We've got a rental firm that hires out clamping and lifting fixtures to assembly shops, and they want a compact double-acting air cylinder for them, about 2,000 a year. Stroke is 30 mm, and it must stop softly at both ends, with each end adjustable. It has to lift 60 kg at 6 bar using no more than half its theoretical push. Speed goes up to 500 mm/s, but not with the full load: think 60 kg at 200 mm/s or 10 kg at 500. Supply is filtered air from 0.5 to 10 bar, proof 15 bar, at -10 to 70 °C. Their fixtures have exhaust flow controls and a slide that takes the side loads.

It drops into an existing pocket: 72 x 80 mm, and 100 mm long with the rod in. Fixing is on a 50 mm square, either M6 screws right through or M8 from either end. Hoses are G1/4 with studs up to 9 mm, the tool goes on with an M10 screw that reaches in 15 mm, and their round 4 mm position switches should fit on any long side. Hoses and adjusters have to be reached from one long side. Keep it under 850 g, because people carry boxes of these. Every hirer will fiddle with the adjusters, so they mustn't fall out or stick out to be knocked off. The firm wants to change worn seals at its own bench with hand tools.

Aim for a factory cost of 45 euros. We're a turning and milling shop, there's money for one simple piece of dedicated tooling, and assembly is by hand at a bench.

## Design

**The load sets the bore**

Lifting 60 kg takes 60 x 9.81 = 589 N. At half the theoretical push, the piston must give 1,178 N at 0.6 MPa, which is 1,963 mm² or a 50 mm bore. A 40 mm bore gives 754 N and would work at 78%. A 63 mm bore has force to spare, but its 31.5 mm radius cuts into the M8 holes, whose inner edges lie 31.4 mm from the axis on the 50 mm square.

With a 20 mm rod the pull area is 1,649 mm², so the cylinder pulls 990 N at 6 bar. At 10 bar it pushes 1,963 N, and at proof pressure 2,945 N. Those two figures size the load path.

**One closed barrel inside the bolt square**

The barrel is also the frame, with a lobe round each bolt hole. It is 64 mm wide over the lobes and 59.5 mm over the side faces. Switches must fit on any side, so each side has two C-slots, 4.3 mm round with a 3.1 mm mouth. The wall between slot and bore is 4.4 mm, and 1.9 mm at the ring groove.

Milling this from block means eight undercut slots in each body, 16,000 a year. An extrusion in 6063-T6 brings the slots and the 6.6 mm bolt holes with it. The one tooling budget goes on that die.

The rear end could have a separate cover. It would fit the length, but it adds a turned piece, a seal and a ring. The cost aim decides against it: the bore is blind and 4 mm of body metal closes it. As a clamped disc at 10 bar that wall sees 0.75 x 1.0 x 25² / 4² = 29 MPa, or 44 MPa at proof. A 2 mm radius joins it to the barrel.

The side wall is too thin for a G1/4 thread. Making every side thick enough gives a body 78 mm square, which misses the 72 mm limit. Instead one side carries a 19 mm wide rib, for 71 mm overall. Both ports and both adjusters sit in it, so hoses and adjusters are reached from one side.

**A soft stop that adds no length**

Rubber bumpers can't be adjusted, so the stop is trapped air bled past a needle. The usual way is a sleeve on the piston that enters a pocket at each end. With the same 27 mm piston and 7 mm of cushion, that adds about 14 mm, and the cylinder grows from 87.5 to 101.5 mm, over the limit.

So the piston's own seals do the closing. There are two, 12 mm apart. Seven millimetres before the stop, the leading seal passes the main exhaust opening, and the air ahead of it can leave only by a 2 mm end outlet and the needle. The two main openings must then be 30 + 12 - 2 x 7 = 28 mm apart.

A 10 kg load at 500 mm/s carries 0.5 x 10 x 0.5² = 1.25 J. Stopping that in 7 mm takes a mean net force of 179 N, or 0.11 MPa on the smaller piston side, beyond what balances the drive and any weight. With the fixture's exhaust controls I estimate a peak near 10 bar on a 6 bar supply; that is still to be tested. On 10 bar, balancing the drive alone takes 1,963 / 1,649 = 1.19 MPa, so the mean is already 13 bar. The 6 bar estimate lies 2.9 bar above its own balance, and the same rise here peaks near 15 bar. Release for that supply waits for a longer cushion, or a lower speed if the buyer agrees, and until the test shows that the peak stays under the 15 bar proof.

**Openings that a seal can cross**

A single hole of the needed area would be 3.2 mm wide, and the seal's 2 mm crown would drop into it. Seven 1.2 mm holes give the same 7.9 mm² and the crown bridges them. At 500 mm/s the air passes them at 1,963 / 7.9 x 0.5 = 124 m/s, well below the speed of sound.

They are drilled into solid stock through the port's 1 mm floor, and the boring bar opens them afterwards, so no drill breaks out into the seal's track. That floor sees about 0.75 x 1.5 x 5.9² / 1² = 39 MPa at proof, before the holes raise it.

**Adjusters that hirers can't lose**

A bare needle screwed into the aluminium could be wound right out. Each needle therefore runs in a brass retainer whose rim is swaged in over its head. It has 2.5 turns of an M2.5 x 0.35 thread, 0.875 mm of travel, and even fully open its head stays almost 1 mm below the rib's face.

The 30 degree cone opens a 1.5 mm orifice to 0.4 mm² at one turn and 0.9 mm² at full travel. An O-ring on the needle seals it and holds the setting by friction. A lip seal round the retainer's foot blocks air leaving the bore and folds to let supply air in, so the piston restarts without waiting for the needle.

At proof pressure the air pushes on the retainer with 45 N. If it were pressed in, only the fit would keep the air from shooting it at a hirer, and the firm couldn't take the sunk valve out. So it screws in by an M10 x 0.75 thread, which leaves 4.5 mm of the 19 mm rib on each side, and two 1 mm holes take a pin spanner.

A needle forced open against the rim would unscrew the retainer, so low-strength thread locker holds it, with an activator for the plated thread. Should it turn all the same, its O-ring leaves the bore after 1.3 mm, with 1.5 mm of thread still engaged, and the valve hisses before it comes out.

**Piston, rod and cover**

The piston is 6061-T6, 27 mm long, with 49.8 mm lands. The fixture's slide takes the side loads, so the greased lands run straight in the honed, hard anodised bore and there is no wear ring to buy. Both ends are turned down to 44 mm to keep the end outlets clear. The rear face is dished and slotted, so low-pressure air gets under it at the start.

The rod is C45, hard chromed, and screws into a blind M14 x 1 hole in the piston, so no air passes the thread. Its weakest section in the joint, the 12.5 mm relief, carries the 1,649 N pull at 13 MPa. Tightening adds to that, and its torque is still to be set.

The cover, a 6061-T6 collar, holds the bush, the rod seal and an O-ring. A DIN 472 ring keeps it in. Screws would need room that the lobes' bolt holes already take. At proof the ring bears on its groove at about 13 MPa.

The length adds up as 6 mm rear wall, 27 piston, 30 stroke and 16.5 collar: 79.5 mm, plus 8 mm of rod.

**What the lathe makes and what is bought**

At 2,000 a year the collar, piston, rod, retainers and needles are turned from bar. Their only special tools are a drill jig and a swaging punch for the retainers, which the shop makes itself. The seats that must run true are cut in one chucking. The ring, bronze bush, seals, balls, port plugs and slit magnet are bought.

**Air ways, assembly and service**

There are no cables in the cylinder. From each port a 2.5 mm drilling runs along the rib to its valve. It is drilled from the end face and closed by a pressed 2.8 mm ball. At the port it meets a pocket reaching 12.5 mm deep, so a 9 mm stud can't cover it.

Balls and finished valves go into the body first, the valves screwed down on their shoulders. The rod is screwed to the piston with thread locker, the magnet and seals go on, and the piston slides in. The collar and ring follow. Lead-ins wider than the free seals protect them on the way into the body. The rod seal has to be eased over the edges of the rod's spanner flats. For service, ring pliers release the collar, and the rod pulls collar and piston out. A pin spanner unscrews each valve, which goes back with fresh thread locker and activator.

**Check against the brief**

- Stroke 30 mm: met. The collar has 0.2 mm of play under its ring, so it is 30.2 mm when extended under pressure.
- 60 kg at half push, 6 bar: met, 589 of 1,178 N.
- 60 kg at 200 mm/s, 10 kg at 500 mm/s, soft adjustable stops: to be tested. Full load at full speed is not allowed.
- Starting at 0.5 bar: to be tested; the theoretical push is 98 N.
- 10 bar, 15 bar proof: calculated stresses are low; to be proof tested, watching the port floors. The cushion's peak on a 10 bar supply must come down first, and is to be tested too.
- -10 to 70 °C: nitrile suits the range; cold leakage to be tested.
- Pocket: met, 64 x 71 x 87.5 mm in 72 x 80 x 100 mm.
- Mass: met, 676 g of 850 g with the magnet.
- Fixing, G1/4, M10: met, with 6.6 mm through holes and 14 mm of M8 thread at each end, about 9 mm of full port thread for the 9 mm stud, and 15 mm in the rod.
- Switches on any side: the slots fit; sensing through the wall is to be tested.
- Access from one side, sunk adjusters: met.
- Captive adjusters: the rim stops them; its hold and the thread locker's against a forced screwdriver are to be tested.
- Seal changes with hand tools: met for all but the needle's O-ring. The valves unscrew too: their outer seals are changed singly, and the needle's O-ring only with its whole valve, which the firm has yet to be asked about.
- One dedicated tool: open. The die is that one, and the shop must be asked whether the jig and punch may come on top.
- 45 euros: not costed; the extrusion, bought pieces and machine times must be priced before release. The closed barrel, the single die, bar-turned pieces and the missing wear ring serve it.

Weak spots: only thread locker keeps each valve from turning, so a valve put back without it can work loose. There is no bumper, so a needle left wide open lets metal strike metal hard. Whether the rear wall and the collar's ring stand that blow must be worked out, or the needle's travel cut. Without the fixture's slide, side loads would wear the piston lands.

design.py (build123d, millimetres) builds the pieces and their assembly, and ends with product, the parts list, where each made piece names the folder of its shop programs. Its other words: bodies: what moves as one, the first standing still; joins: how the copies of a body hold; joints: a tree, each at 0 in the pose drawn; holds_by: the pair that keeps a setting, or hand, or load; loose: taken away before the rest moves; flexible: thin and springy; stops: copies that meet at the end of a range; order: each copy with the way it comes from, and how far; show: about six seconds of the product at work; set: formed after fitting; yearly: how many are made in a year; spec: the ratings, loads, sizes and flows of such a product; turn: leaves its place by turning; drives: what moves each axis; tools: tool points with their payload; tolerances: datums, sizes and fits that matter, by piece.

FILE: design.py
"""Compact double-acting air cylinder with an adjustable air cushion at each end: bore 50, stroke 30."""

from math import cos, radians, sin, sqrt, tan

from build123d import *


# Main sizes
BORE_D = 50
STROKE = 30
ROD_D = 20
REAR_WALL = 6  # rear face to the floor of the bore
PISTON_L = 27
COLLAR_L = 16.5
BODY_L = REAR_WALL + PISTON_L + STROKE + COLLAR_L
EDGE = 0.4  # chamfer on mouths and rims
ROOT_R = 0.5  # root of turned shoulders
FLOOR_R = 2  # root of the rear wall, which bends under the cushion's pressure
LEAD_ANGLE = 30  # a side, on the lead-ins for the valves' seals

# Extruded section
BODY_W = 64
SIDE_W = 59.5
BOLT_PITCH = 50
LOBE_R = (BODY_W - BOLT_PITCH) / 2
SIDE_FLAT = 39  # width of a side face between its 45 degree ramps
RIB_W = 19
RIB_H = 7
RIB_SLOPE = 5
RIB_FACE = BODY_W / 2 + RIB_H
SWITCH_D = 4.3
SWITCH_MOUTH = 3.1
SWITCH_PITCH = 31
SWITCH_SUNK = 2.3
SECTION_R = 0.4

# Mounting holes: M6 socket screws right through, or M8 from either end
BOLT_D = 6.6
BOLT_SINK_D = 11
BOLT_SINK_DEPTH = 8
MOUNT_THREAD = 8
MOUNT_PITCH = 1.25
MOUNT_DRILL_D = 6.8
MOUNT_THREAD_L = 14
MOUNT_DRILL_L = 17

# Collar seat, ring groove (DIN 472, 52 x 2) and rear recess
SEAT_D = 52
SEAT_DEPTH = 15.5
BORE_LEAD = (0.65, 2.4)  # 15 degrees, across and along; it opens wider than the free piston seals
SEAT_LEAD = (0.5, 1.4)  # 20 degrees
RING_GROOVE_D = 55
RING_GROOVE_W = 2.15
RING_SUNK = 4
RING_GROOVE_END = RING_SUNK + RING_GROOVE_W
RECESS_D = 52
RECESS_DEPTH = 2

# Ports: G1/4 (ISO 228) to ISO 16030, which asks for 7 of full thread; a bottoming tap with a lead of 1.5 pitches leaves 9
PORT_THREAD = 13.157
PORT_PITCH = 1.337
PORT_DRILL_D = 11.8
PORT_DEPTH = 13
PORT_TAP_L = PORT_DEPTH - 1.5 * PORT_PITCH  # to the tap's tip
PORT_SINK_D = 13.5
PORT_Z = (BODY_L - 35, 24.5)  # front, rear
OUTBOARD = (1, -1)  # the way along z from each port to its valve

# A pocket behind the port's thread leads the bypass round the end of the fitting's stud, however long that is
POCKET_D = 10
POCKET_OFFSET = 3.7
POCKET_W = 4
POCKET_DEPTH = 12.5

# Air ways: the leading piston seal passes the main opening one cushion length before the stop
CUSHION = 7
SEAL_PITCH = 12
MID_STROKE_Z = REAR_WALL + (PISTON_L + STROKE) / 2
OPENING_SPAN = STROKE + SEAL_PITCH - 2 * CUSHION
OPENING_Z = (MID_STROKE_Z + OPENING_SPAN / 2, MID_STROKE_Z - OPENING_SPAN / 2)
OPENING_D = 1.2  # so small that the crown of a piston seal bridges it
OPENING_PITCH = 2
OPENING_ROWS = (4, 3)  # holes in the outer and the inner row
OPENING_ROW_GAP = 1.8
OUTLET_D = 2  # from the end of the bore to the valve chamber
BYPASS_D = 2.5  # from the valve chamber to the port
BYPASS_Y = -30.5
BYPASS_DEPTH = (BODY_L - PORT_Z[0] - 5.5, PORT_Z[1] - 5.5)
BALL_D = 2.8
BALL_SEAT_D = BALL_D - 0.05  # press fit
BALL_SEAT_DEPTH = 2.2
BALL_SUNK = BALL_SEAT_DEPTH - sqrt(BALL_D**2 - BYPASS_D**2) / 2
BALL_SPOT_D = 3.8
BALL_SPOT_DEPTH = 0.1

# Valve chambers in the rib: thread, shoulder, gasket seat, ledge, chamber, cone, and the seat of the check seal
VALVE_Z = (BODY_L - 19.5, 7.5)  # front, rear
VALVE_THREAD = 10  # M10 x 0.75, milled
VALVE_PITCH = 0.75
VALVE_THREAD_L = 4
VALVE_CORE_D = VALVE_THREAD - VALVE_PITCH
VALVE_SHOULDER = 4.6  # the floor that the retainer is screwed against
VALVE_SINK_D = 10.6
VALVE_D = 6.2
VALVE_MOUTH_D = 6.6  # wider than the check gasket, which meets no other edge
VALVE_STEP = 6.9  # the ledge below the gasket's seat
CHAMBER_D = 5.5  # wider than the free lip of the check seal, which passes ledge and bypass without touching
CHAMBER_L = 9.8  # ends below the bypass
CHECK_SEAT_D = 5
CHECK_SEAT_DEPTH = 12.5
VALVE_DRILL_D = 4.8
VALVE_DEPTH = 13

# Retainer of the check seal, measured down from its top; it is screwed in by two holes for a pin spanner
RETAINER_SUNK = 0.5
RETAINER_THREAD_L = 3
RETAINER_RELIEF_D = 8.9
RETAINER_SHOULDER = VALVE_SHOULDER - RETAINER_SUNK
RETAINER_PIN_D = 1
RETAINER_PIN_R = 3.75
RETAINER_PIN_DEPTH = 1.5
RETAINER_PILOT_D = VALVE_D - 0.05
RETAINER_BAND = [-0.03, 0]  # of the pilot, once it is plated
RETAINER_STEP = VALVE_STEP - RETAINER_SUNK - 0.1  # stays clear of the ledge, so that the shoulder seats
RETAINER_L = 12
RETAINER_NECK_D = 4.6  # backs the whole heel of the check seal, and the air passes round it
RETAINER_FOOT_D = 4  # leaves the lip room to fold
RETAINER_GROOVE = 4.9
RETAINER_GROOVE_W = 1
RETAINER_GROOVE_D = 4.9
CHECK_GROOVE = 9.7
CHECK_GROOVE_W = 1.8
CHECK_GROOVE_D = 3
SLEEVE_D = 5.1
SLEEVE_L = 4.45  # the head of the shut needle stays 0.3 off its floor
SLEEVE_MOUTH_D = 5.6  # of the blank; wider than the needle gasket
RETAINER_TAP_L = 8.7  # to the tap's tip, over three pitches past the thread of the shut needle
ORIFICE_AT = 9.3
ORIFICE_D = 1.5
CROSS_D = 1
CROSS_AT = 8.7
SMALL_EDGE = 0.15

# Needle, measured down from its head
NEEDLE_HEAD_D = 5
NEEDLE_SLOT_W = 1
NEEDLE_SLOT_DEPTH = 0.8
NEEDLE_SLOT_ANGLE = 35
NEEDLE_GROOVE = 1.2
NEEDLE_GROOVE_W = 1.25
NEEDLE_GROOVE_D = 3.5
NEEDLE_HEAD_L = 2.8
NEEDLE_THREAD = 2.5  # M2.5 x 0.35
NEEDLE_PITCH = 0.35
NEEDLE_DRILL_D = NEEDLE_THREAD - NEEDLE_PITCH
NEEDLE_RELIEF_D = 2
NEEDLE_RELIEF_W = 1
NEEDLE_THREAD_END = 6.2
NEEDLE_EDGE = 0.25
NEEDLE_STEM_D = 1.8
NEEDLE_SEAT = 7.95  # where the cone is as wide as the orifice
NEEDLE_L = 9.2
NEEDLE_TAPER = 15  # a side
NEEDLE_CONE = NEEDLE_SEAT - (NEEDLE_STEM_D - ORIFICE_D) / 2 / tan(radians(NEEDLE_TAPER))
NEEDLE_TURNS = 2.5  # from shut to fully open
NEEDLE_OPEN = 1  # turns, as delivered
NEEDLE_SUNK = RETAINER_SUNK + ORIFICE_AT - NEEDLE_SEAT - NEEDLE_OPEN * NEEDLE_PITCH

# The retainer's rim is swaged in over the needle, and stops it when it is fully open
RIM_D = 4.6
RIM_STOCK = 0.25  # the turned blank is so much taller
RIM_STOCK_D = 6.3  # but only round the sleeve
RIM_DEPTH = ORIFICE_AT - NEEDLE_SEAT - NEEDLE_TURNS * NEEDLE_PITCH

# Small seals of the valves
CHECK_GASKET_ID = 4.8
CHECK_GASKET_CORD = 0.8
NEEDLE_GASKET_ID = 3.5
NEEDLE_GASKET_CORD = 1
CHECK_SEAL_L = 1.6

# Retaining ring: DIN 472, 52 x 2
RING_T = 2
RING_BACK_W = 4.7
RING_OFFSET = 1  # the inner edge is off centre, so that the ring narrows toward its lugs
RING_LUG_R = 21.5
RING_GAP_ANGLE = 21
RING_LUG_ANGLE = 38
RING_RAMP_ANGLE = 46
RING_EYE_D = 2.5
RING_EYE_R = 24
RING_EYE_ANGLE = 29
RING_TURN = -77
RING_Z = BODY_L - RING_SUNK - RING_T

# Collar, measured up from its stop face
COLLAR_Z = BODY_L - COLLAR_L
COLLAR_D = SEAT_D - 0.08  # slip fit
COLLAR_STOP_D = 32
COLLAR_STOP_H = COLLAR_L - SEAT_DEPTH
COLLAR_PLAY = 0.2  # the ring always goes in; under pressure the collar rises to it, which lengthens the stroke
COLLAR_SHOULDER = RING_Z - COLLAR_Z - COLLAR_PLAY
COLLAR_LEAD = (0.1, 0.4)  # across and along; it leaves the rim a face to stand on the bore's step
BOSS_D = 35
BOSS_FILLET = 1.5
GASKET_ID = 49
GASKET_CORD = 1.5
GASKET_GROOVE = 3.5
GASKET_GROOVE_W = 2
GASKET_GROOVE_D = 49.6
ROD_HOLE_D = 20.6
COLLAR_LIP = 1.2
ROD_SEAL_D = 25
ROD_SEAL_HEEL_D = 24.6
ROD_SEAL_L = 3.5
ROD_GROOVE_W = 4
ROD_GROOVE = COLLAR_L - COLLAR_LIP - ROD_GROOVE_W
BUSH_D = 23
BUSH_L = 10
BUSH_PRESS = 0.06
BUSH_SEAT_L = 10.3

PISTON_D = BORE_D - 0.2
SKIRT_D = 44  # both ends are turned down to clear the end outlets
SKIRT_L = (4, 3)  # front, rear
DISH_D = 36  # the piston lands on a ring close to the barrel, where the rear wall is stiff
DISH_DEPTH = 0.5
DISH_SLOT_W = 8  # lets the starting air across that ring
PISTON_GROOVE_D = 41
PISTON_GROOVE_W = 3
SEAL_AT = ((PISTON_L - SEAL_PITCH) / 2, (PISTON_L + SEAL_PITCH) / 2)
PISTON_SEAL_W = 2.8
PISTON_SEAL_BASE = 1.2
PISTON_SEAL_CROWN = 2
PISTON_SEAL_SQUEEZE = 0.55
MAGNET_D = 49
MAGNET_W = 4.8
MAGNET_SLIT = 1  # it is opened to pass the lands
MAGNET_GROOVE_W = 5
PILOT_L = 3  # the rod's own diameter centres the piston
PISTON_TAP_L = 22.5  # to the tap's tip
PISTON_DRILL_L = 24

# Rod, measured up from its shoulder
ROD_Z = REAR_WALL + PISTON_L - PILOT_L
ROD_OUT = 8
ROD_L = BODY_L + ROD_OUT - ROD_Z
ROD_GROUND_D = ROD_D - 0.08  # f8 once it is chromed
ROD_RA = 0.2  # of the polished chrome, under the rod seal
ROD_LEAD = (0.8, 1.4)  # across and along
ROD_FLATS = 17  # 17 mm spanner
ROD_FLAT_L = 4
ROD_TURN = 55
TOOL_THREAD = 10  # M10 x 1.5
TOOL_PITCH = 1.5
TOOL_THREAD_L = 15  # full thread
TOOL_TAP_L = TOOL_THREAD_L + 2 * TOOL_PITCH  # to the tap's tip
TOOL_DRILL_D = 8.5
TOOL_DRILL_L = 22
TOOL_SINK_D = 11
STUD_THREAD = 14  # M14 x 1
STUD_PITCH = 1
STUD_L = 17
STUD_EDGE = 0.8
RELIEF_D = 12.5
RELIEF_W = 2
PISTON_DRILL_D = STUD_THREAD - STUD_PITCH

# Shipping plug
PLUG_FLANGE_D = 14.2
PLUG_FLANGE_T = 1
PLUG_EDGE = 0.2
PLUG_BARREL_D = 11.2
PLUG_HOLLOW_D = 8
PLUG_STEP = 3  # below the top of the flange
PLUG_STEP_D = 7.4
PLUG_L = 6.5
PLUG_FLOOR = 1
PLUG_FIN_D = 13.2  # thin fins, drawn straight; they fold over the crests of the thread
PLUG_FIN_T = 0.4
PLUG_FIN_AT = (2, 4)

UP = (Align.CENTER, Align.CENTER, Align.MIN)
DOWN = (Align.CENTER, Align.CENTER, Align.MAX)
BOLTS = [(sx * BOLT_PITCH / 2, sy * BOLT_PITCH / 2) for sx, sy in ((1, 1), (-1, 1), (-1, -1), (1, -1))]
OPENINGS = [((k - (count - 1) / 2) * OPENING_PITCH, z - way * row * OPENING_ROW_GAP) for z, way in zip(OPENING_Z, OUTBOARD) for row, count in enumerate(OPENING_ROWS) for k in range(count)]
REAR_FACE = Plane(origin=(0, 0, 0), x_dir=(1, 0, 0), z_dir=(0, 0, -1))
ROD_FACE = Plane.XY.offset(BODY_L)
RIB_PLANE = Plane.XZ.offset(RIB_FACE)


def drill_point(d, angle=140):
    """Height of a drill's cone."""
    return d / 2 / tan(radians(angle / 2))


def lead_length(small_d, large_d):
    """Length of a lead-in between two diameters."""
    return (large_d - small_d) / 2 / tan(radians(LEAD_ANGLE))


def polar(r, angle):
    return r * cos(radians(angle)), r * sin(radians(angle))


def needle_radius(depth):
    """Radius of the needle's cone at a depth below its head."""
    return ORIFICE_D / 2 + (NEEDLE_SEAT - depth) * tan(radians(NEEDLE_TAPER))


def half_section(*points):
    """Half of a round piece's section, from (diameter, height) corners."""
    with BuildSketch(Plane.XZ, mode=Mode.PRIVATE) as section:
        with BuildLine():
            Polyline([(d / 2, z) for d, z in points], close=True)
        make_face()
    return section.sketch


def groove(inner_d, outer_d, start, width):
    """Section of a square groove."""
    return half_section((inner_d, start), (outer_d, start), (outer_d, start + width), (inner_d, start + width))


def rim(part, d, z):
    """The round edge of that diameter at that height."""
    circles = part.edges().filter_by(GeomType.CIRCLE)
    return [e for e in circles if abs(2 * e.radius - d) < 1e-4 and (e.arc_center - Vector(0, 0, z)).length < 1e-4]


def body_section():
    """The extruded section: four lobes with their bolt holes, the port rib and eight switch grooves."""
    ramp = (BODY_W - SIDE_W) / 2
    rib_root = RIB_W / 2 + (RIB_FACE - SIDE_W / 2) * tan(radians(RIB_SLOPE))
    with BuildSketch(mode=Mode.PRIVATE) as section:
        RectangleRounded(BODY_W, BODY_W, LOBE_R)
        with PolarLocations(SIDE_W / 2, 4):
            Polygon((0, SIDE_FLAT / 2), (0, -SIDE_FLAT / 2), (ramp, -SIDE_FLAT / 2 - ramp), (ramp, SIDE_FLAT / 2 + ramp), align=None, mode=Mode.SUBTRACT)
        Polygon((-RIB_W / 2, -RIB_FACE), (RIB_W / 2, -RIB_FACE), (rib_root, -SIDE_W / 2), (-rib_root, -SIDE_W / 2), align=None)
        corners = [v for v in section.vertices() if min(abs(v.X), abs(v.Y)) < BOLT_PITCH / 2 - 1]
        fillet(corners, SECTION_R)
        with PolarLocations(SIDE_W / 2 - SWITCH_SUNK, 4):
            with GridLocations(0, SWITCH_PITCH, 1, 2):
                Circle(SWITCH_D / 2, mode=Mode.SUBTRACT)
                Rectangle(SWITCH_D, SWITCH_MOUTH, align=(Align.MIN, Align.CENTER), mode=Mode.SUBTRACT)
        with Locations(BOLTS):
            Circle(BOLT_D / 2, mode=Mode.SUBTRACT)
    return section.sketch


def make_body():
    seat_z = BODY_L - SEAT_DEPTH
    with BuildPart() as body:
        extrude(body_section(), amount=BODY_L)

        # bore, collar seat, ring groove and rear recess
        bore = half_section((0, REAR_WALL), (BORE_D, REAR_WALL), (BORE_D, seat_z - BORE_LEAD[1]), (BORE_D + 2 * BORE_LEAD[0], seat_z), (SEAT_D, seat_z), (SEAT_D, BODY_L), (0, BODY_L))
        revolve(bore, Axis.Z, mode=Mode.SUBTRACT)
        revolve(groove(BORE_D, RING_GROOVE_D, BODY_L - RING_GROOVE_END, RING_GROOVE_W), Axis.Z, mode=Mode.SUBTRACT)
        with Locations((0, 0, BODY_L), (0, 0, BODY_L - RING_GROOVE_END)):
            Cone(SEAT_D / 2, SEAT_D / 2 + SEAT_LEAD[0], SEAT_LEAD[1], align=DOWN, mode=Mode.SUBTRACT)
        Cylinder(RECESS_D / 2, RECESS_DEPTH, align=UP, mode=Mode.SUBTRACT)
        chamfer(rim(body, RECESS_D, 0), EDGE)
        fillet(rim(body, RECESS_D, RECESS_DEPTH), ROOT_R)
        fillet(rim(body, BORE_D, REAR_WALL), FLOOR_R)

        # both end faces: mounting holes, and the bypass with the seat of its ball
        for face, side, bypass in ((ROD_FACE, 1, BYPASS_DEPTH[0]), (REAR_FACE, -1, BYPASS_DEPTH[1])):
            with Locations(face):
                with Locations(BOLTS):
                    Cone(BOLT_SINK_D / 2, BOLT_SINK_D / 2 + EDGE, EDGE, align=DOWN, mode=Mode.SUBTRACT)
                    Cylinder(BOLT_SINK_D / 2, BOLT_SINK_DEPTH, align=DOWN, mode=Mode.SUBTRACT)
                    Cylinder(MOUNT_THREAD / 2, BOLT_SINK_DEPTH + MOUNT_THREAD_L, align=DOWN, mode=Mode.SUBTRACT)
                    Cylinder(MOUNT_DRILL_D / 2, BOLT_SINK_DEPTH + MOUNT_DRILL_L, align=DOWN, mode=Mode.SUBTRACT)
                with Locations((0, side * BYPASS_Y)):
                    Cylinder(BALL_SPOT_D / 2, BALL_SPOT_DEPTH, align=DOWN, mode=Mode.SUBTRACT)
                    Cylinder(BALL_SEAT_D / 2, BALL_SEAT_DEPTH, align=DOWN, mode=Mode.SUBTRACT)
                    Cylinder(BYPASS_D / 2, bypass, align=DOWN, mode=Mode.SUBTRACT)

        # the rib: ports with their main openings, valve chambers with their end outlets
        into_bore = RIB_FACE - BORE_D / 2 + 1
        with Locations(RIB_PLANE):
            with Locations([(0, z) for z in PORT_Z]):
                Cone(PORT_THREAD / 2, PORT_SINK_D / 2, (PORT_SINK_D - PORT_THREAD) / 2, align=DOWN, mode=Mode.SUBTRACT)
                Cylinder(PORT_THREAD / 2, PORT_TAP_L, align=DOWN, mode=Mode.SUBTRACT)
                Cylinder(PORT_DRILL_D / 2, PORT_DEPTH, align=DOWN, mode=Mode.SUBTRACT)
            with Locations([(0, z + way * POCKET_OFFSET, -POCKET_DEPTH) for z, way in zip(PORT_Z, OUTBOARD)]):
                Cylinder(POCKET_D / 2, POCKET_W, align=UP, mode=Mode.SUBTRACT)
            with Locations(OPENINGS):
                Cylinder(OPENING_D / 2, into_bore, align=DOWN, mode=Mode.SUBTRACT)
            with Locations([(0, z) for z in VALVE_Z]):
                Cone(VALVE_THREAD / 2, VALVE_SINK_D / 2, (VALVE_SINK_D - VALVE_THREAD) / 2, align=DOWN, mode=Mode.SUBTRACT)
                Cylinder(VALVE_THREAD / 2, VALVE_THREAD_L, align=DOWN, mode=Mode.SUBTRACT)
                Cylinder(VALVE_CORE_D / 2, VALVE_SHOULDER, align=DOWN, mode=Mode.SUBTRACT)
                with Locations((0, 0, -VALVE_SHOULDER)):
                    Cone(VALVE_D / 2, VALVE_MOUTH_D / 2, lead_length(VALVE_D, VALVE_MOUTH_D), align=DOWN, mode=Mode.SUBTRACT)
                Cylinder(VALVE_D / 2, VALVE_STEP, align=DOWN, mode=Mode.SUBTRACT)
                Cylinder(CHAMBER_D / 2, CHAMBER_L, align=DOWN, mode=Mode.SUBTRACT)
                with Locations((0, 0, -CHAMBER_L)):
                    Cone(CHECK_SEAT_D / 2, CHAMBER_D / 2, lead_length(CHECK_SEAT_D, CHAMBER_D), align=DOWN, mode=Mode.SUBTRACT)
                Cylinder(CHECK_SEAT_D / 2, CHECK_SEAT_DEPTH, align=DOWN, mode=Mode.SUBTRACT)
                Cylinder(VALVE_DRILL_D / 2, VALVE_DEPTH, align=DOWN, mode=Mode.SUBTRACT)
                Cylinder(OUTLET_D / 2, into_bore, align=DOWN, mode=Mode.SUBTRACT)
    return body.part


def make_collar():
    with BuildPart() as collar:
        outside = half_section(
            (ROD_HOLE_D, 0), (COLLAR_STOP_D, 0), (COLLAR_STOP_D, COLLAR_STOP_H), (COLLAR_D - 2 * COLLAR_LEAD[0], COLLAR_STOP_H), (COLLAR_D, COLLAR_STOP_H + COLLAR_LEAD[1]),
            (COLLAR_D, COLLAR_SHOULDER), (BOSS_D, COLLAR_SHOULDER), (BOSS_D, COLLAR_L), (ROD_HOLE_D, COLLAR_L),
        )
        revolve(outside, Axis.Z)
        Cylinder(BUSH_D / 2, BUSH_SEAT_L, align=UP, mode=Mode.SUBTRACT)
        revolve(groove(ROD_D, ROD_SEAL_D, ROD_GROOVE, ROD_GROOVE_W), Axis.Z, mode=Mode.SUBTRACT)
        revolve(groove(GASKET_GROOVE_D, SEAT_D, GASKET_GROOVE, GASKET_GROOVE_W), Axis.Z, mode=Mode.SUBTRACT)
        fillet(rim(collar, BOSS_D, COLLAR_SHOULDER), BOSS_FILLET)
        fillet(rim(collar, COLLAR_STOP_D, COLLAR_STOP_H), ROOT_R)
        chamfer(rim(collar, BUSH_D, 0), EDGE)
        chamfer(rim(collar, BOSS_D, COLLAR_L) + rim(collar, COLLAR_D, COLLAR_SHOULDER) + rim(collar, ROD_HOLE_D, COLLAR_L), SMALL_EDGE)
    return collar.part


def make_piston():
    land = (SKIRT_L[1], PISTON_L - SKIRT_L[0])
    with BuildPart() as piston:
        outside = half_section((0, 0), (SKIRT_D, 0), (SKIRT_D, land[0]), (PISTON_D, land[0]), (PISTON_D, land[1]), (SKIRT_D, land[1]), (SKIRT_D, PISTON_L), (0, PISTON_L))
        revolve(outside, Axis.Z)
        for z in SEAL_AT:
            revolve(groove(PISTON_GROOVE_D, BORE_D, z - PISTON_GROOVE_W / 2, PISTON_GROOVE_W), Axis.Z, mode=Mode.SUBTRACT)
        revolve(groove(PISTON_GROOVE_D, BORE_D, (PISTON_L - MAGNET_GROOVE_W) / 2, MAGNET_GROOVE_W), Axis.Z, mode=Mode.SUBTRACT)

        # the rod's hole is blind, so that no air passes the thread
        with Locations((0, 0, PISTON_L)):
            Cylinder(ROD_D / 2, PILOT_L, align=DOWN, mode=Mode.SUBTRACT)
            Cylinder(STUD_THREAD / 2, PISTON_TAP_L, align=DOWN, mode=Mode.SUBTRACT)
            Cylinder(PISTON_DRILL_D / 2, PISTON_DRILL_L, align=DOWN, mode=Mode.SUBTRACT)
        chamfer([e for z in land for e in rim(piston, PISTON_D, z)] + rim(piston, SKIRT_D, 0) + rim(piston, SKIRT_D, PISTON_L) + rim(piston, ROD_D, PISTON_L), EDGE)
        fillet([e for z in land for e in rim(piston, SKIRT_D, z)], ROOT_R)

        # the stop face is dished, and slotted across
        Cylinder(DISH_D / 2, DISH_DEPTH, align=UP, mode=Mode.SUBTRACT)
        Box(BORE_D, DISH_SLOT_W, DISH_DEPTH, align=UP, mode=Mode.SUBTRACT)
    return piston.part


def make_rod():
    with BuildPart() as rod:
        outside = half_section((0, -STUD_L), (STUD_THREAD, -STUD_L), (STUD_THREAD, 0), (ROD_GROUND_D, 0), (ROD_GROUND_D, ROD_L - ROD_LEAD[1]), (ROD_GROUND_D - 2 * ROD_LEAD[0], ROD_L), (0, ROD_L))
        revolve(outside, Axis.Z)
        revolve(groove(RELIEF_D, ROD_D, -RELIEF_W, RELIEF_W), Axis.Z, mode=Mode.SUBTRACT)
        chamfer(rim(rod, STUD_THREAD, -STUD_L), STUD_EDGE)
        chamfer(rim(rod, ROD_GROUND_D, 0), EDGE)

        # tool thread and spanner flats
        with Locations((0, 0, ROD_L)):
            Cone(TOOL_THREAD / 2, TOOL_SINK_D / 2, (TOOL_SINK_D - TOOL_THREAD) / 2, align=DOWN, mode=Mode.SUBTRACT)
            Cylinder(TOOL_THREAD / 2, TOOL_TAP_L, align=DOWN, mode=Mode.SUBTRACT)
            Cylinder(TOOL_DRILL_D / 2, TOOL_DRILL_L, align=DOWN, mode=Mode.SUBTRACT)
            with PolarLocations(ROD_FLATS / 2, 2):
                Box(ROD_D, ROD_D, ROD_FLAT_L, align=(Align.MIN, Align.CENTER, Align.MAX), mode=Mode.SUBTRACT)
        with Locations((0, 0, ROD_L - TOOL_DRILL_L)):
            Cone(0, TOOL_DRILL_D / 2, drill_point(TOOL_DRILL_D), align=DOWN, mode=Mode.SUBTRACT)
    return rod.part


def retainer_blank():
    """The retainer as turned, before its rim is swaged."""
    with BuildPart() as retainer:
        outside = half_section(
            (0, RIM_STOCK), (RIM_STOCK_D, RIM_STOCK), (RIM_STOCK_D, 0), (VALVE_THREAD, 0), (VALVE_THREAD, -RETAINER_THREAD_L), (RETAINER_RELIEF_D, -RETAINER_THREAD_L),
            (RETAINER_RELIEF_D, -RETAINER_SHOULDER), (RETAINER_PILOT_D, -RETAINER_SHOULDER), (RETAINER_PILOT_D, -RETAINER_STEP),
            (RETAINER_NECK_D, -RETAINER_STEP), (RETAINER_NECK_D, -CHECK_GROOVE), (RETAINER_FOOT_D, -CHECK_GROOVE), (RETAINER_FOOT_D, -RETAINER_L), (0, -RETAINER_L),
        )
        revolve(outside, Axis.Z)
        revolve(groove(RETAINER_GROOVE_D, VALVE_D, -RETAINER_GROOVE - RETAINER_GROOVE_W, RETAINER_GROOVE_W), Axis.Z, mode=Mode.SUBTRACT)
        revolve(groove(CHECK_GROOVE_D, VALVE_D, -CHECK_GROOVE - CHECK_GROOVE_W, CHECK_GROOVE_W), Axis.Z, mode=Mode.SUBTRACT)
        chamfer(rim(retainer, RETAINER_FOOT_D, -RETAINER_L) + rim(retainer, RETAINER_RELIEF_D, -RETAINER_SHOULDER), SMALL_EDGE)
        chamfer(rim(retainer, VALVE_THREAD, 0) + rim(retainer, VALVE_THREAD, -RETAINER_THREAD_L), EDGE)
        with PolarLocations(RETAINER_PIN_R, 2):
            Cylinder(RETAINER_PIN_D / 2, RETAINER_PIN_DEPTH, align=DOWN, mode=Mode.SUBTRACT)

        # sleeve with its lead-in, needle thread, orifice and the cross hole to the bypass
        with Locations((0, 0, RIM_STOCK)):
            Cone(SLEEVE_D / 2, SLEEVE_MOUTH_D / 2, lead_length(SLEEVE_D, SLEEVE_MOUTH_D), align=DOWN, mode=Mode.SUBTRACT)
        Cylinder(SLEEVE_D / 2, SLEEVE_L, align=DOWN, mode=Mode.SUBTRACT)
        Cylinder(NEEDLE_THREAD / 2, RETAINER_TAP_L, align=DOWN, mode=Mode.SUBTRACT)
        Cylinder(NEEDLE_DRILL_D / 2, ORIFICE_AT, align=DOWN, mode=Mode.SUBTRACT)
        Hole(ORIFICE_D / 2)
        with Locations(Plane.XZ):
            with Locations((0, -CROSS_AT)):
                Hole(CROSS_D / 2)
    return retainer.part


def make_retainer():
    with BuildPart() as retainer:
        add(retainer_blank())
        Cylinder(VALVE_THREAD / 2, RIM_STOCK, align=UP, mode=Mode.SUBTRACT)
        revolve(groove(RIM_D, SLEEVE_MOUTH_D, -RIM_DEPTH, RIM_DEPTH), Axis.Z)
    return retainer.part


def make_needle():
    with BuildPart() as needle:
        outside = half_section(
            (0, -NEEDLE_L), (2 * needle_radius(NEEDLE_L), -NEEDLE_L), (NEEDLE_STEM_D, -NEEDLE_CONE), (NEEDLE_STEM_D, -NEEDLE_THREAD_END),
            (NEEDLE_THREAD, -NEEDLE_THREAD_END), (NEEDLE_THREAD, -NEEDLE_HEAD_L), (NEEDLE_HEAD_D, -NEEDLE_HEAD_L), (NEEDLE_HEAD_D, 0), (0, 0),
        )
        revolve(outside, Axis.Z)
        revolve(groove(NEEDLE_GROOVE_D, SLEEVE_D, -NEEDLE_GROOVE - NEEDLE_GROOVE_W, NEEDLE_GROOVE_W), Axis.Z, mode=Mode.SUBTRACT)
        revolve(groove(NEEDLE_RELIEF_D, SLEEVE_D, -NEEDLE_HEAD_L - NEEDLE_RELIEF_W, NEEDLE_RELIEF_W), Axis.Z, mode=Mode.SUBTRACT)
        chamfer(rim(needle, NEEDLE_THREAD, -NEEDLE_THREAD_END), NEEDLE_EDGE)
        Box(2 * NEEDLE_HEAD_D, NEEDLE_SLOT_W, NEEDLE_SLOT_DEPTH, align=DOWN, mode=Mode.SUBTRACT)
    return needle.part


def make_retaining_ring():
    """As it sits in its groove, with the gap toward +x."""
    outer = RING_GROOVE_D / 2
    with BuildPart() as ring:
        with BuildSketch():
            Circle(outer)
            with Locations((RING_OFFSET, 0)):
                Circle(outer - RING_BACK_W + RING_OFFSET, mode=Mode.SUBTRACT)
            with BuildLine():
                lugs = ThreePointArc(polar(RING_LUG_R, -RING_LUG_ANGLE), (RING_LUG_R, 0), polar(RING_LUG_R, RING_LUG_ANGLE))
                back = ThreePointArc(polar(outer - 1, -RING_RAMP_ANGLE), (outer - 1, 0), polar(outer - 1, RING_RAMP_ANGLE))
                Line(lugs @ 0, back @ 0)
                Line(lugs @ 1, back @ 1)
            make_face()
            Polygon((0, 0), polar(2 * outer, -RING_GAP_ANGLE), polar(2 * outer, RING_GAP_ANGLE), align=None, mode=Mode.SUBTRACT)
            fillet([v for v in vertices() if abs(Vector(v).length - RING_LUG_R) < 1e-4], RING_T / 2)
            with Locations(polar(RING_EYE_R, RING_EYE_ANGLE), polar(RING_EYE_R, -RING_EYE_ANGLE)):
                Circle(RING_EYE_D / 2, mode=Mode.SUBTRACT)
        extrude(amount=RING_T)
    return ring.part


def make_bush():
    with BuildPart() as bush:
        Cylinder((BUSH_D + BUSH_PRESS) / 2, BUSH_L, align=UP)
        Hole(ROD_D / 2)
        chamfer(bush.edges().filter_by(GeomType.CIRCLE), EDGE)
    return bush.part


def lip_seal(inner_d, outer_d, heel_d, length):
    """U-cup as moulded: heel at z = 0, lips downward and spread a little beyond the faces that they press on."""
    wall = (outer_d - inner_d) / 2
    spread, lip = 0.3 * wall, 0.55 * wall
    with BuildPart() as seal:
        section = half_section(
            (inner_d, 0), (inner_d, -0.55 * length), (inner_d - spread, -length), (inner_d - spread + lip, -length), (inner_d + wall, -0.55 * length),
            (outer_d + spread - lip, -length), (outer_d + spread, -length), (heel_d, -0.55 * length), (heel_d, 0),
        )
        revolve(section, Axis.Z)
    return seal.part


def make_rod_seal():
    return lip_seal(ROD_D, ROD_SEAL_D, ROD_SEAL_HEEL_D, ROD_SEAL_L)


def make_check_seal():
    return lip_seal(CHECK_GROOVE_D, CHECK_SEAT_D, RETAINER_NECK_D, CHECK_SEAL_L)


def make_piston_seal():
    """A wide base and a narrow web with a round crown."""
    height = (BORE_D - PISTON_GROOVE_D) / 2 + PISTON_SEAL_SQUEEZE
    with BuildPart() as seal:
        with BuildSketch(Plane.XZ):
            with Locations((PISTON_GROOVE_D / 2, 0)):
                Rectangle(PISTON_SEAL_BASE, PISTON_SEAL_W, align=(Align.MIN, Align.CENTER))
                SlotOverall(height, PISTON_SEAL_CROWN, align=(Align.MIN, Align.CENTER))
        revolve(axis=Axis.Z)
    return seal.part


def make_magnet():
    with BuildPart() as magnet:
        Cylinder(MAGNET_D / 2, MAGNET_W)
        Hole(PISTON_GROOVE_D / 2)
        Box(MAGNET_D, MAGNET_SLIT, MAGNET_W, align=(Align.MIN, Align.CENTER, Align.CENTER), mode=Mode.SUBTRACT)
    return magnet.part


def o_ring(bore, cord):
    with BuildPart() as ring:
        Torus((bore + cord) / 2, cord / 2)
    return ring.part


def make_tube_gasket():
    return o_ring(GASKET_ID, GASKET_CORD)


def make_check_gasket():
    return o_ring(CHECK_GASKET_ID, CHECK_GASKET_CORD)


def make_needle_gasket():
    return o_ring(NEEDLE_GASKET_ID, NEEDLE_GASKET_CORD)


def make_ball():
    with BuildPart() as ball:
        Sphere(BALL_D / 2)
    return ball.part


def make_port_plug():
    with BuildPart() as plug:
        Cylinder(PLUG_FLANGE_D / 2, PLUG_FLANGE_T, align=UP)
        Cylinder(PLUG_BARREL_D / 2, PLUG_L, align=DOWN)
        for depth in PLUG_FIN_AT:
            with Locations((0, 0, -depth)):
                Cylinder(PLUG_FIN_D / 2, PLUG_FIN_T)
        with Locations((0, 0, PLUG_FLANGE_T)):
            Cylinder(PLUG_HOLLOW_D / 2, PLUG_STEP, align=DOWN, mode=Mode.SUBTRACT)
            Cylinder(PLUG_STEP_D / 2, PLUG_FLANGE_T + PLUG_L - PLUG_FLOOR, align=DOWN, mode=Mode.SUBTRACT)
        fillet(rim(plug, PLUG_FLANGE_D, PLUG_FLANGE_T) + rim(plug, PLUG_HOLLOW_D, PLUG_FLANGE_T), PLUG_EDGE)
        chamfer(rim(plug, PLUG_BARREL_D, -PLUG_L), EDGE)
    return plug.part


def in_rib(z, depth, turn=0):
    """A place under the rib's face, with the piece's +z pointing out of it."""
    return Location((0, depth - RIB_FACE, z), (90, 0, turn))


if __name__ == "__main__":
    retainer, needle, check_seal = make_retainer(), make_needle(), make_check_seal()
    check_gasket, needle_gasket = make_check_gasket(), make_needle_gasket()
    piston_seal, ball, port_plug = make_piston_seal(), make_ball(), make_port_plug()
    assembly = Compound(children=[
        Location((0, 0, 0)) * make_body(),  # Body-1
        Location((0, 0, COLLAR_Z)) * make_collar(),  # Collar-1
        Location((0, 0, COLLAR_Z + BUSH_SEAT_L - BUSH_L)) * make_bush(),  # Bush-1
        Location((0, 0, BODY_L - COLLAR_LIP)) * make_rod_seal(),  # Rod seal-1
        Location((0, 0, COLLAR_Z + GASKET_GROOVE + GASKET_GROOVE_W / 2)) * make_tube_gasket(),  # Tube gasket-1
        Location((0, 0, RING_Z), (0, 0, RING_TURN)) * make_retaining_ring(),  # Retaining ring-1
        Location((0, 0, REAR_WALL)) * make_piston(),  # Piston-1
        Location((0, 0, ROD_Z), (0, 0, ROD_TURN)) * make_rod(),  # Rod-1
        Location((0, 0, REAR_WALL + PISTON_L / 2)) * make_magnet(),  # Magnet-1
        *[Location((0, 0, REAR_WALL + z)) * piston_seal for z in SEAL_AT],  # Piston seal
        *[Location((0, BYPASS_Y, z)) * ball for z in (BODY_L - BALL_SUNK, BALL_SUNK)],  # Ball
        *[in_rib(z, RETAINER_SUNK) * retainer for z in VALVE_Z],  # Retainer
        *[in_rib(z, RETAINER_SUNK + RETAINER_GROOVE + RETAINER_GROOVE_W / 2) * check_gasket for z in VALVE_Z],  # Check gasket
        *[in_rib(z, RETAINER_SUNK + CHECK_GROOVE) * check_seal for z in VALVE_Z],  # Check seal
        *[in_rib(z, NEEDLE_SUNK, NEEDLE_SLOT_ANGLE) * needle for z in VALVE_Z],  # Needle
        *[in_rib(z, NEEDLE_SUNK + NEEDLE_GROOVE + NEEDLE_GROOVE_W / 2) * needle_gasket for z in VALVE_Z],  # Needle gasket
        *[in_rib(z, 0) * port_plug for z in PORT_Z],  # Port plug
    ])

WORKING_BAR, MOST_BAR = 6, 10
PAYLOAD_KG = 60  # half the push at working pressure
MOST_SPEED = 500
CUSHION_JOULES = 1.25  # permitted kinetic energy, with meter-out controllers: 60 kg at 200 mm/s, or 10 kg at 500 mm/s; the cushion's peak is then estimated near 10 bar on a 6 bar supply, still to be tested
ROOM_Y = -(BORE_D + SKIRT_D) / 4  # between the piston's skirt and the bore
NEWTONS_A_BAR = round(3.1416 * BORE_D**2 / 40, 1)
OUT_OF_RIB = [0, -1, 0]
NEEDLE_RANGE = [-360 * NEEDLE_OPEN, 360 * (NEEDLE_TURNS - NEEDLE_OPEN)]
ENDS = ((1, "front"), (2, "rear"))
NITRILE = {"finish": "black rubber", "material": "rubber NBR"}


def thread(male, d, pitch, start, end):
    return {"male": male, "d": d, "pitch": pitch, "from": [0, 0, start], "to": [0, 0, end]}


product = {
    "name": "Compact air cylinder with air cushions, bore 50, stroke 30",
    "yearly": 2000,
    "pieces": {
        "Body": {"folder": "body", "material": "aluminium 6063-T6", "finish": "anodised aluminium",
                 "threads": [{"male": False, "d": VALVE_THREAD, "pitch": VALVE_PITCH, "from": [0, -RIB_FACE, z], "to": [0, VALVE_THREAD_L - RIB_FACE, z]} for z in VALVE_Z]},
        "Collar": {"folder": "collar", "material": "aluminium 6061-T6", "finish": "aluminium"},
        "Piston": {"folder": "piston", "material": "aluminium 6061-T6", "finish": "aluminium", "threads": [thread(False, STUD_THREAD, STUD_PITCH, PISTON_L - PILOT_L, PISTON_L - PISTON_TAP_L)]},
        "Rod": {"folder": "rod", "material": "steel C45", "finish": "chrome", "threads": [thread(True, STUD_THREAD, STUD_PITCH, -RELIEF_W, -STUD_L)]},
        "Retainer": {"folder": "retainer", "material": "brass C260", "finish": "nickel", "set": True, "threads": [thread(False, NEEDLE_THREAD, NEEDLE_PITCH, -SLEEVE_L, -RETAINER_TAP_L), thread(True, VALVE_THREAD, VALVE_PITCH, 0, -RETAINER_THREAD_L)]},
        "Needle": {"folder": "needle", "material": "stainless steel 303", "finish": "stainless steel", "threads": [thread(True, NEEDLE_THREAD, NEEDLE_PITCH, -NEEDLE_HEAD_L - NEEDLE_RELIEF_W, -NEEDLE_THREAD_END)]},
        "Retaining ring": {"bought": "DIN 472 internal circlip 52x2, nickel plated", "material": "spring steel", "finish": "nickel", "flexible": True},
        "Bush": {"bought": f"ISO 3547 wrapped bronze bush {ROD_D}x{BUSH_D}x{BUSH_L}", "material": "phosphor bronze", "finish": "bronze"},
        "Rod seal": {"bought": f"pneumatic U-cup rod seal {ROD_D}x{ROD_SEAL_D}x{ROD_SEAL_L} NBR", **NITRILE},
        "Piston seal": {"bought": f"pneumatic piston seal {BORE_D}x{PISTON_GROOVE_D}x{PISTON_SEAL_W} NBR", **NITRILE},
        "Check seal": {"bought": f"miniature U-cup lip seal {CHECK_GROOVE_D}x{CHECK_SEAT_D}x{CHECK_SEAL_L} NBR", **NITRILE},
        "Tube gasket": {"bought": f"ORING {GASKET_ID}x{GASKET_CORD}", **NITRILE},
        "Check gasket": {"bought": f"ORING {CHECK_GASKET_ID}x{CHECK_GASKET_CORD}", **NITRILE},
        "Needle gasket": {"bought": f"ORING {NEEDLE_GASKET_ID}x{NEEDLE_GASKET_CORD}", **NITRILE},
        "Magnet": {"bought": f"slit rubber-bonded ferrite magnet ring {MAGNET_D}x{PISTON_GROOVE_D}x{MAGNET_W}", "material": "rubber NBR", "finish": "#3b322c plastic", "grams": 10},
        "Ball": {"bought": f"BALL {BALL_D}"},
        "Port plug": {"bought": "finned push-in port plug G1/4", "material": "LDPE", "finish": "#1f6fdc plastic"},
    },
    "bodies": {
        "cylinder": ["Body-1"],
        "rod": ["Rod-1", "Piston-1", "Magnet-1", "Piston seal-1", "Piston seal-2"],
        **{f"{end} needle": [f"Needle-{n}", f"Needle gasket-{n}"] for n, end in ENDS},
        **{f"{end} plug": [f"Port plug-{n}"] for n, end in ENDS},
    },
    "joins": [
        ["Bush-1", "Collar-1", "press"],
        ["Retaining ring-1", "Body-1", "snap"],
        ["Rod-1", "Piston-1", "glue"],  # screwed against the shoulder with thread locker
        *[[f"Retainer-{n}", "Body-1", "glue"] for n, _ in ENDS],  # screwed against the shoulder with thread locker
        *[[f"Ball-{n}", "Body-1", "press"] for n, _ in ENDS],
    ],
    "joints": [
        # the rod is not driven round, and spins without end
        {"name": "stroke", "type": "turn-slide", "on": "cylinder", "moves": "rod", "at": [0, 0, BODY_L], "axis": [0, 0, 1], "range": {"slide": [0, STROKE], "turn": [-180, 180]}},
        *[{"name": f"{end} cushion", "type": "screw", "on": "cylinder", "moves": f"{end} needle", "at": [0, -RIB_FACE, z], "axis": OUT_OF_RIB, "pitch": NEEDLE_PITCH,
           "range": NEEDLE_RANGE, "holds_by": [f"Needle gasket-{n}", f"Retainer-{n}"]} for (n, end), z in zip(ENDS, VALVE_Z)],
        *[{"name": f"{end} plug", "type": "slide", "on": "cylinder", "moves": f"{end} plug", "at": [0, -RIB_FACE, z], "axis": OUT_OF_RIB, "range": [0, 20], "loose": True} for (n, end), z in zip(ENDS, PORT_Z)],
    ],
    "stops": [
        {"joint": "stroke.slide", "at": 0, "between": ["Piston-1", "Body-1"]},
        {"joint": "stroke.slide", "at": STROKE, "between": ["Piston-1", "Collar-1"]},
        *[{"joint": f"{end} cushion", "at": at, "between": [f"Needle-{n}", f"Retainer-{n}"]} for n, end in ENDS for at in NEEDLE_RANGE],
    ],
    # Supply: air at 0.5 to 10 bar, by the rear port to extend and the front port to retract; rated at 6 bar, peak at 10 bar.
    # The five-port valve, the dump valve and any switches belong to the machine, so the cylinder has no cables.
    # The forces are those of the push; the pull is 84% of them
    "drives": [{"joint": "stroke.slide", "by": ["Body-1", "Piston-1"], "rated": round(WORKING_BAR * NEWTONS_A_BAR), "peak": round(MOST_BAR * NEWTONS_A_BAR), "speed": MOST_SPEED, "brake": False}],
    "tools": [{"on": "Rod-1", "at": [0, 0, BODY_L + ROD_OUT], "payload_kg": PAYLOAD_KG}],
    "order": [
        {"put": ["Body-1"]},
        {"put": ["Ball-1"], "from": [0, 0, 1], "travel": 10},
        {"put": ["Ball-2"], "from": [0, 0, -1], "travel": 10},
        *[step for n, end in ENDS for step in (
            {"group": f"{end} valve", "steps": [
                {"put": [f"Needle-{n}"]},
                {"put": [f"Needle gasket-{n}"], "from": [0, 1, 0], "travel": 8},
                {"put": [f"Retainer-{n}"], "from": [0, 1, 0], "travel": 12},
                {"put": [f"Check gasket-{n}"], "from": [0, 1, 0], "travel": 12},
                {"put": [f"Check seal-{n}"], "from": [0, 1, 0], "travel": 8}]},
            {"put": [f"@{end} valve"], "from": OUT_OF_RIB, "travel": 20})],
        {"group": "piston and rod", "steps": [
            {"put": ["Piston-1"]},
            {"put": ["Rod-1"], "from": [0, 0, 1], "travel": 25},
            {"put": ["Magnet-1"], "from": [0, 0, -1], "travel": 25},
            {"put": ["Piston seal-1"], "from": [0, 0, -1], "travel": 15},
            {"put": ["Piston seal-2"], "from": [0, 0, 1], "travel": 70}]},
        {"put": ["@piston and rod"], "from": [0, 0, 1], "travel": 85},
        {"group": "rod cover", "steps": [
            {"put": ["Collar-1"]},
            {"put": ["Bush-1"], "from": [0, 0, -1], "travel": 15},
            {"put": ["Rod seal-1"], "from": [0, 0, 1], "travel": 10},
            {"put": ["Tube gasket-1"], "from": [0, 0, -1], "travel": 10}]},
        {"put": ["@rod cover"], "from": [0, 0, 1], "travel": 35},
        {"put": ["Retaining ring-1"], "from": [0, 0, 1], "travel": 25},
        {"put": ["Port plug-1", "Port plug-2"], "from": OUT_OF_RIB, "travel": 15},
    ],
    "show": [
        {"move": {"front plug": 20, "rear plug": 20}, "seconds": 0.8},
        {"move": {"front cushion": 360, "rear cushion": 360}, "seconds": 0.8},
        {"move": {"stroke.slide": STROKE - CUSHION}, "seconds": 0.6, "steady": True},
        {"move": {"stroke.slide": STROKE}, "seconds": 0.6},
        {"move": {"stroke.turn": 90}, "seconds": 0.6},
        {"move": {"stroke.slide": CUSHION}, "seconds": 0.6, "steady": True},
        {"move": {"stroke.slide": 0}, "seconds": 0.6},
        {"move": {"stroke.slide": STROKE}, "seconds": 0.7},
        {"move": {"stroke.slide": 0}, "seconds": 0.7},
    ],
    "tolerances": {
        "Collar": {"features": [{"at": [BUSH_D / 2, 0, BUSH_SEAT_L / 2], "size": "H7"}]},  # the housing of an ISO 3547 bush
        "Retainer": {"features": [{"at": [RETAINER_PILOT_D / 2, 0, -(RETAINER_SHOULDER + RETAINER_GROOVE) / 2], "size": RETAINER_BAND}]},
        "Rod": {"features": [{"at": [ROD_GROUND_D / 2, 0, ROD_L / 2], "size": "h6", "ra": ROD_RA}]},  # the size as ground, before plating; the roughness as polished
    },
    "spec": {
        "size": [BODY_W, BODY_W + RIB_H, BODY_L + ROD_OUT],  # without the shipping plugs
        "grams": 676,
        "kinetic_joules": CUSHION_JOULES,  # as with every air cylinder, this limits payload and speed together
        "mates": [["Body-1", "G1/4"], ["Body-1", f"holes {BOLT_PITCH}"], ["Body-1", "M8"], ["Rod-1", "M10"]],
        "loads": [{"in": "Body-1", "bar": MOST_BAR}, {"on": "Rod-1", "newtons": round(MOST_BAR * NEWTONS_A_BAR), "way": [0, 0, -1], "at": [0, 0, BODY_L + ROD_OUT]}],
        "flows": [
            # mid-stroke, each port reaches its side of the piston through the seven holes of the main opening
            *[{"of": "air", "bar": MOST_BAR, "in": [0, BYPASS_Y, port], "out": [0, ROOM_Y, room], "open": {"stroke.slide": STROKE / 2}, "bore": OPENING_D} for port, room in zip(PORT_Z, VALVE_Z)],
            # at each end of the stroke, the trapped air leaves only past the needle
            *[{"of": "air", "bar": MOST_BAR, "in": [0, ROOM_Y, room], "out": [0, BYPASS_Y, port], "open": {"stroke.slide": at, f"{end} cushion": NEEDLE_RANGE[1]}, "shut": {"stroke.slide": at, f"{end} cushion": NEEDLE_RANGE[0]}}
              for (_, end), port, room, at in zip(ENDS, PORT_Z, VALVE_Z, (STROKE, 0))],
        ],
    },
}
